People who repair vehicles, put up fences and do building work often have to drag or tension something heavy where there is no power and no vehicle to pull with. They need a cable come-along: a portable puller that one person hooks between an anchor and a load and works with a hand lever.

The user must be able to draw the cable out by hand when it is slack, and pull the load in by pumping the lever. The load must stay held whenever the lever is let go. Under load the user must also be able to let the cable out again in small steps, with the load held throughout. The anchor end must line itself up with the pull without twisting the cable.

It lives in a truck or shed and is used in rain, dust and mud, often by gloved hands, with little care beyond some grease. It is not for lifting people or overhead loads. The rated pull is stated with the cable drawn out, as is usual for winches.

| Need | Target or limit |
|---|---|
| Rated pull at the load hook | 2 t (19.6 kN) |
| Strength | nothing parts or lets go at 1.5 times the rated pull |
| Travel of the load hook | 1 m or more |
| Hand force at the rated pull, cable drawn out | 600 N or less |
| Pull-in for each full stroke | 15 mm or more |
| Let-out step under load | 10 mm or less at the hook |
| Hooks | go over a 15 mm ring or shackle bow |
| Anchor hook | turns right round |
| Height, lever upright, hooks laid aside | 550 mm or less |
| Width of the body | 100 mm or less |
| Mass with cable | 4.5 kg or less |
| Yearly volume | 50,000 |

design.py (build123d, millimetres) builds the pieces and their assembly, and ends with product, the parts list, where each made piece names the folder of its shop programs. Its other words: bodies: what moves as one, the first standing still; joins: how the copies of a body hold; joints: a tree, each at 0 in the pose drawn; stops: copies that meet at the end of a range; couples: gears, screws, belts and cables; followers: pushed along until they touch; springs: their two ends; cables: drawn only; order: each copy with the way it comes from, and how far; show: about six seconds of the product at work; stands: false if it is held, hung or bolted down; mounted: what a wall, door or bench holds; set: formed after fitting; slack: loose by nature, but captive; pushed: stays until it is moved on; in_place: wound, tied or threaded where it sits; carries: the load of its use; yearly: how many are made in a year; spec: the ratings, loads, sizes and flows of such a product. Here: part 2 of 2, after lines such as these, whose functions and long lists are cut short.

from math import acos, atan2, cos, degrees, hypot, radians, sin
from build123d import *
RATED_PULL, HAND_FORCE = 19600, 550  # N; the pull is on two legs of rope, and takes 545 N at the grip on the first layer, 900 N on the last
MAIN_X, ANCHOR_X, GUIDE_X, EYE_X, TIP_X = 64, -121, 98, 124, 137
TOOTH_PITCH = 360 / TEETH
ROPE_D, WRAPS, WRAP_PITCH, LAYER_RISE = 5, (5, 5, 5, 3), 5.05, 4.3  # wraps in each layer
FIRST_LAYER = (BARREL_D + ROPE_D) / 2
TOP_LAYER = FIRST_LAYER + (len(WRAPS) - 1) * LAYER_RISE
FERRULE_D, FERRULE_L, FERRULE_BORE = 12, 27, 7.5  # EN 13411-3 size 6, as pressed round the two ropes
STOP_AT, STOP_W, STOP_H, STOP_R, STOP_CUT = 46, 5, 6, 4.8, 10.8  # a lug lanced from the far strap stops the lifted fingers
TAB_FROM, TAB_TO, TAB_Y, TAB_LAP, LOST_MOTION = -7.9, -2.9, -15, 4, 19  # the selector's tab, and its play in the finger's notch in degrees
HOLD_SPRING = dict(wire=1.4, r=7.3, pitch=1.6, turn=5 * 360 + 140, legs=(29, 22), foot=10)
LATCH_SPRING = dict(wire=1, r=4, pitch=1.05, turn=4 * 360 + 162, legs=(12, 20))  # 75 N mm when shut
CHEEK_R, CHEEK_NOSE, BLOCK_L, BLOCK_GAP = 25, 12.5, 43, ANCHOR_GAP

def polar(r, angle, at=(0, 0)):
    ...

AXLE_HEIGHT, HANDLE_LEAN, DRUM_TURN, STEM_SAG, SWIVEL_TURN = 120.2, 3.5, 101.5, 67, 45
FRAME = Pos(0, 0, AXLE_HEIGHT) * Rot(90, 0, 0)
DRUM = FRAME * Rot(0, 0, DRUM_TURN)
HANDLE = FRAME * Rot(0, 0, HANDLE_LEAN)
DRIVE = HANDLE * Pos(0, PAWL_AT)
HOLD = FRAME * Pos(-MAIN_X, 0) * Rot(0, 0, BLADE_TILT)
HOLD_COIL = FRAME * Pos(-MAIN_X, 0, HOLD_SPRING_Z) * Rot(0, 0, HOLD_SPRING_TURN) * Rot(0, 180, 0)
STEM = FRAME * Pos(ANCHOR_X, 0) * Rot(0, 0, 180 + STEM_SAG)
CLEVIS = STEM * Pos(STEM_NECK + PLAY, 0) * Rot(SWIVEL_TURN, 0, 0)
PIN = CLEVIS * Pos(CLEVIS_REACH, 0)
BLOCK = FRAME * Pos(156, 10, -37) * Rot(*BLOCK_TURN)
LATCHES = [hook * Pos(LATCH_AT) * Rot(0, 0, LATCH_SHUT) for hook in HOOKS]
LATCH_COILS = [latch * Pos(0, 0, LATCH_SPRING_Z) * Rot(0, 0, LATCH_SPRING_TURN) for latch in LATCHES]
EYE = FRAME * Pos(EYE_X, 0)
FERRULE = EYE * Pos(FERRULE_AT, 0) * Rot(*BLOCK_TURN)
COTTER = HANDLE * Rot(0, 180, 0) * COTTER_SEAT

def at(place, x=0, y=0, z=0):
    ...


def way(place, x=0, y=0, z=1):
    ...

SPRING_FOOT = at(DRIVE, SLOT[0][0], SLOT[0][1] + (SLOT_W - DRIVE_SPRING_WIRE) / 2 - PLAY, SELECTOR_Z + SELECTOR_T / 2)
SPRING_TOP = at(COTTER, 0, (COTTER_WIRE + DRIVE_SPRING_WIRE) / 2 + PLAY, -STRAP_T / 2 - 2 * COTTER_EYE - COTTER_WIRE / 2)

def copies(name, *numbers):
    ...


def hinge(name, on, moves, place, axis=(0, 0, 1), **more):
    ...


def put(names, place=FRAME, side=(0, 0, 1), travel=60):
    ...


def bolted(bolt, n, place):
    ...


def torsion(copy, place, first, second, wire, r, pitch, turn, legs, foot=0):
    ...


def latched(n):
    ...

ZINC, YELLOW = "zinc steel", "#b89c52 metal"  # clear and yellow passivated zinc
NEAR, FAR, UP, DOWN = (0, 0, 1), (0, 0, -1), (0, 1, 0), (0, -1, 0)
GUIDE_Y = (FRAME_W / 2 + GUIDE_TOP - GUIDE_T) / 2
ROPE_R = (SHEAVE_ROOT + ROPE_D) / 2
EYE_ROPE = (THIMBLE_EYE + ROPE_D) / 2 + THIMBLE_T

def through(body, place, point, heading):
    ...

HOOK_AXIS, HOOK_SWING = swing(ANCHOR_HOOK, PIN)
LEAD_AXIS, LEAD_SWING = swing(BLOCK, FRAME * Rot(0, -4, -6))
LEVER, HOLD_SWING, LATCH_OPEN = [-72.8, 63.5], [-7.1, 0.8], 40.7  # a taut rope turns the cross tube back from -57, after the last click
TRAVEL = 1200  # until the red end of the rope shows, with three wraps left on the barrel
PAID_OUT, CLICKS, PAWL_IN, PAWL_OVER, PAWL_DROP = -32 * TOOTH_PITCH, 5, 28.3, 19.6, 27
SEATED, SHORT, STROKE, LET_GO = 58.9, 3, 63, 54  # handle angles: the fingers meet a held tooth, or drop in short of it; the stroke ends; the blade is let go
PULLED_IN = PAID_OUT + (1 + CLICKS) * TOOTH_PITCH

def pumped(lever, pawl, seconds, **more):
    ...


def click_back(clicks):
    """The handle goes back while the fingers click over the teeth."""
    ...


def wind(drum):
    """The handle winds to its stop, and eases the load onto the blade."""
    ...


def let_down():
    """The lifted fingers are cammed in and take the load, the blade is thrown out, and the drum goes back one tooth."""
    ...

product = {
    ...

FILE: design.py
    "joints": [
        hinge("lever", "frame", "handle", FRAME, range=LEVER, holds_by="hand"),
        hinge("drum", "frame", "drum", FRAME, holds_by=["Holding pawl-1", "Ratchet wheel-2"]),  # the blade holds both wheels
        hinge("drive pawl", "handle", "drive pawl", DRIVE, range=[0, 28.5], after={"lever": 14}),
        hinge("selector", "drive pawl", "selector", DRIVE, range=[0, LOST_MOTION]),
        hinge("holding pawl", "frame", "holding pawl", HOLD, range=HOLD_SWING, after={"drum": 2 - TOOTH_PITCH}),  # a loaded tooth locks it in
        hinge("stem", "frame", "stem", STEM, slack=True),  # it swings about 230 degrees, from the thumb tail over to the wheels
        hinge("swivel", "stem", "clevis", CLEVIS, (1, 0, 0), slack=True),
        {"name": "anchor hook", "type": "ball", "on": "clevis", "moves": "anchor hook", "at": at(PIN), "axis": HOOK_AXIS, "slack": True},
        hinge("anchor latch", "anchor hook", "anchor latch", LATCHES[0], range=[0, LATCH_OPEN]),
        {"name": "lead", "type": "ball", "on": "frame", "moves": "ferrule", "at": at(FERRULE), "axis": LEAD_AXIS, "slack": True},
        {"name": "pull", "type": "slide", "on": "ferrule", "moves": "block", "at": at(BLOCK), "axis": way(BLOCK, 1, 0, 0), "range": [-1, TRAVEL], "slack": True},
        hinge("sheave", "block", "sheave", BLOCK),
        hinge("load hook", "block", "load hook", BLOCK * Pos(BLOCK_L, 0), slack=True),  # its eye also rocks a little on the sleeve
        hinge("load latch", "load hook", "load latch", LATCHES[1], range=[0, LATCH_OPEN]),
    ],
    "stops": [{"joint": joint, "at": end, "between": pair} for joint, end, *pair in (
        ("lever", LEVER[0], "Handle strap-1", "Frame strap-1"), ("lever", LEVER[1], "Handle strap-1", "Holding pawl-1"),
        ("drive pawl", 0, "Pawl finger-2", "Spring strap-1"), ("holding pawl", HOLD_SWING[0], "Holding pawl-1", "Frame strap-2"),
        *[("selector", end, "Selector plate-1", "Pawl finger-2") for end in (0, LOST_MOTION)],
        ("anchor latch", 0, "Latch-1", "Hook-1"), ("anchor latch", LATCH_OPEN, "Latch-1", "Hook-1"),
        ("load latch", 0, "Latch-2", "Hook-2"), ("load latch", LATCH_OPEN, "Latch-2", "Hook-2"))],
    "followers": [
        # Set to let down, both fingers ride on the sleeve; set to wind, they follow the teeth instead
        {"joint": "drive pawl", "between": ["Pawl finger-2", "Main sleeve-1"], "toward": -1},
        {"joint": "drum", "between": ["Ratchet wheel-1", "Pawl finger-1"], "pushed": True},  # both fingers push
        {"joint": "holding pawl", "between": ["Holding pawl-1", "Ratchet wheel-2"], "toward": 1},
        {"joint": "selector", "between": ["Selector plate-1", "Release trigger-1"], "toward": -1}],
    "couples": [{"follows": "pull", "drive": "drum", "ratio": -radians(TOP_LAYER) / 2, "cable": True}],  # it falls with each layer paid out
    "springs": [
        torsion("Holding spring-1", HOLD_COIL, "frame", "holding pawl", **HOLD_SPRING),
        *[torsion(f"Latch spring-{n + 1}", LATCH_COILS[n], f"{end} hook", f"{end} latch", **LATCH_SPRING) for n, end in enumerate(("anchor", "load"))],
        {"copy": "Drive spring-1", "from": ["selector", SPRING_FOOT], "to": ["handle", SPRING_TOP]},
    ],
    "cables": [{"d": ROPE_D, "finish": ZINC, "through": [  # the free length of the one wire rope
        through("drum", DRUM, (FIRST_LAYER, 0), (1, 0, 0)),
        *[through("frame", FRAME, point, (1, 0, 0)) for point in ((0, TOP_LAYER), (GUIDE_X, GUIDE_Y))],
        *[through("block", BLOCK, polar(ROPE_R, a), (*polar(1, a - 90), 0)) for a in (90, 45, 0, -45, -90)],
        *[through("ferrule", FERRULE, (x, (ROPE_D - FERRULE_BORE) / 2), (-1, 0, 0)) for x in (FERRULE_L, 0)],
        *[through("frame", EYE, polar(EYE_ROPE, a), (*polar(1, a - 90), 0)) for a in (290, 235, 180, 125, 70)],
        *[through("ferrule", FERRULE, (x, (FERRULE_BORE - ROPE_D) / 2), (1, 0, 0)) for x in (0, FERRULE_L)]]}],
    "order": [
        latched(1), latched(2),
        {"group": "drum", "steps": [{"put": ["Barrel-1"]}, put("Ratchet wheel-1"), put("Ratchet wheel-2", side=FAR)]},
        {"group": "drive pawl", "steps": [{"put": ["Cross tube-1"]}, put("Selector plate-1", side=FAR), put("Pawl finger-2", side=FAR), put("Pawl finger-1"), put("Pawl sleeve-1")]},
        {"group": "handle", "steps": [
            {"put": ["Spring strap-1"]}, put("Split pin-1", COTTER, FAR, 20), put("Handle strap-1"), put(copies("Handle rivet", 1, 2, 3, 4)), put("Grip-1", HANDLE, UP, 110),
            {"put": ["@drive pawl"], "path": [way(HANDLE, 0, STOP_W, 0), way(HANDLE, -80, 0, 0)]},
            *bolted("Pawl bolt-1", 4, DRIVE), put("Drive spring-1", HANDLE, (-1, 0, 0), 30),
            put("@drum", HANDLE, DOWN, 80), put("Main sleeve-2")]},
        {"group": "holding pawl", "steps": [{"put": ["Holding pawl-1"]}, put("Release trigger-1", HOLD, UP), put("Holding spring-1", HOLD, UP), put("Main sleeve-1")]},
        {"group": "swivel", "steps": [
            {"put": ["Swivel stem-1"]}, put("Clevis-1", STEM, (1, 0, 0)), put("Saddle-1", STEM, (1, 0, 0)),  # the stem is headed here
            put("@hook 1", PIN, (1, -1, 0)), put("Clevis pin-1", PIN), put("Pin clip-1", PIN, (-1, 0, 0), 20), put("Short sleeve-1")]},
        {"group": "block", "steps": [  # the sheave, like every pivot, goes on greased
            {"put": ["Block cheek-2"]}, put(copies("Short sleeve", 2, 3), BLOCK), put("Sheave-1", BLOCK), put("@hook 2", BLOCK), put("Block cheek-1", BLOCK),
            *bolted("Short bolt-3", 7, BLOCK), *bolted("Short bolt-4", 8, BLOCK)]},
        # The frame is stacked on three pilot pins and closed by its short bolts; the pins come out, and the guard goes on.
        {"put": ["Frame strap-2"]}, put("@holding pawl"), put("@handle", side=(1, 1, 0), travel=100), put("@swivel"),
        put(["Main sleeve-3", *copies("Tip sleeve", 1, 2)]), put("Thimble-1"), put("Ferrule-1"), put("Frame strap-1"),  # the rope's eye comes made up and proved
        *bolted("Short bolt-1", 5, FRAME), *bolted("Thimble bolt-1", 9, FRAME), put("Rope guide-1", side=UP), *bolted("Short bolt-2", 6, FRAME),
        put("Guard-1", side=DOWN, travel=80), *[step for n in (1, 2, 3) for step in bolted(f"Main bolt-{n}", n, FRAME)],
        # The plain end is reeved round the sheave, under the guide and through the barrel, and drawn out to the press for its ball.
        put("@block", side=(1, 0.3, -0.3), travel=80), {"put": ["Wire rope-1"], "in_place": "wound"},
    ],
    "show": [
        {"move": {"holding pawl": HOLD_SWING[0], "drum": 1, "anchor latch": 40, "load latch": 40}, "seconds": 0.3},
        {"move": {"holding pawl": HOLD_SWING[0], "drum": PAID_OUT / 3, "anchor hook.turn": HOOK_SWING}, "seconds": 0.4, "steady": True},
        {"move": {"holding pawl": HOLD_SWING[0], "drum": PAID_OUT + 1, "lead.turn": LEAD_SWING, "stem": -STEM_SAG, "swivel": -SWIVEL_TURN,
                  "lever": SEATED - SHORT - TOOTH_PITCH}, "seconds": 0.8, "steady": True},
        pumped(SEATED - SHORT - TOOTH_PITCH, PAWL_DROP, 0.3, **{"anchor latch": 0, "load latch": 0}), *wind(PAID_OUT + TOOTH_PITCH),
        *click_back(CLICKS), *wind(PULLED_IN), *click_back(1), *let_down(),
    ],
    "stands": False,
    "mounted": ["Hook-1"],  # hung on an anchor, not bolted to it
    "carries": [{"on": ["Hook-2"], "newtons": RATED_PULL, "way": way(BLOCK, 1, 0, 0)}],
    "spec": {"grams": 3500, "loads": [{"joint": "lever", "newtons": HAND_FORCE}, {"joint": "drum", "newton_metres": RATED_PULL / 2 * TOP_LAYER / 1000}]},
}
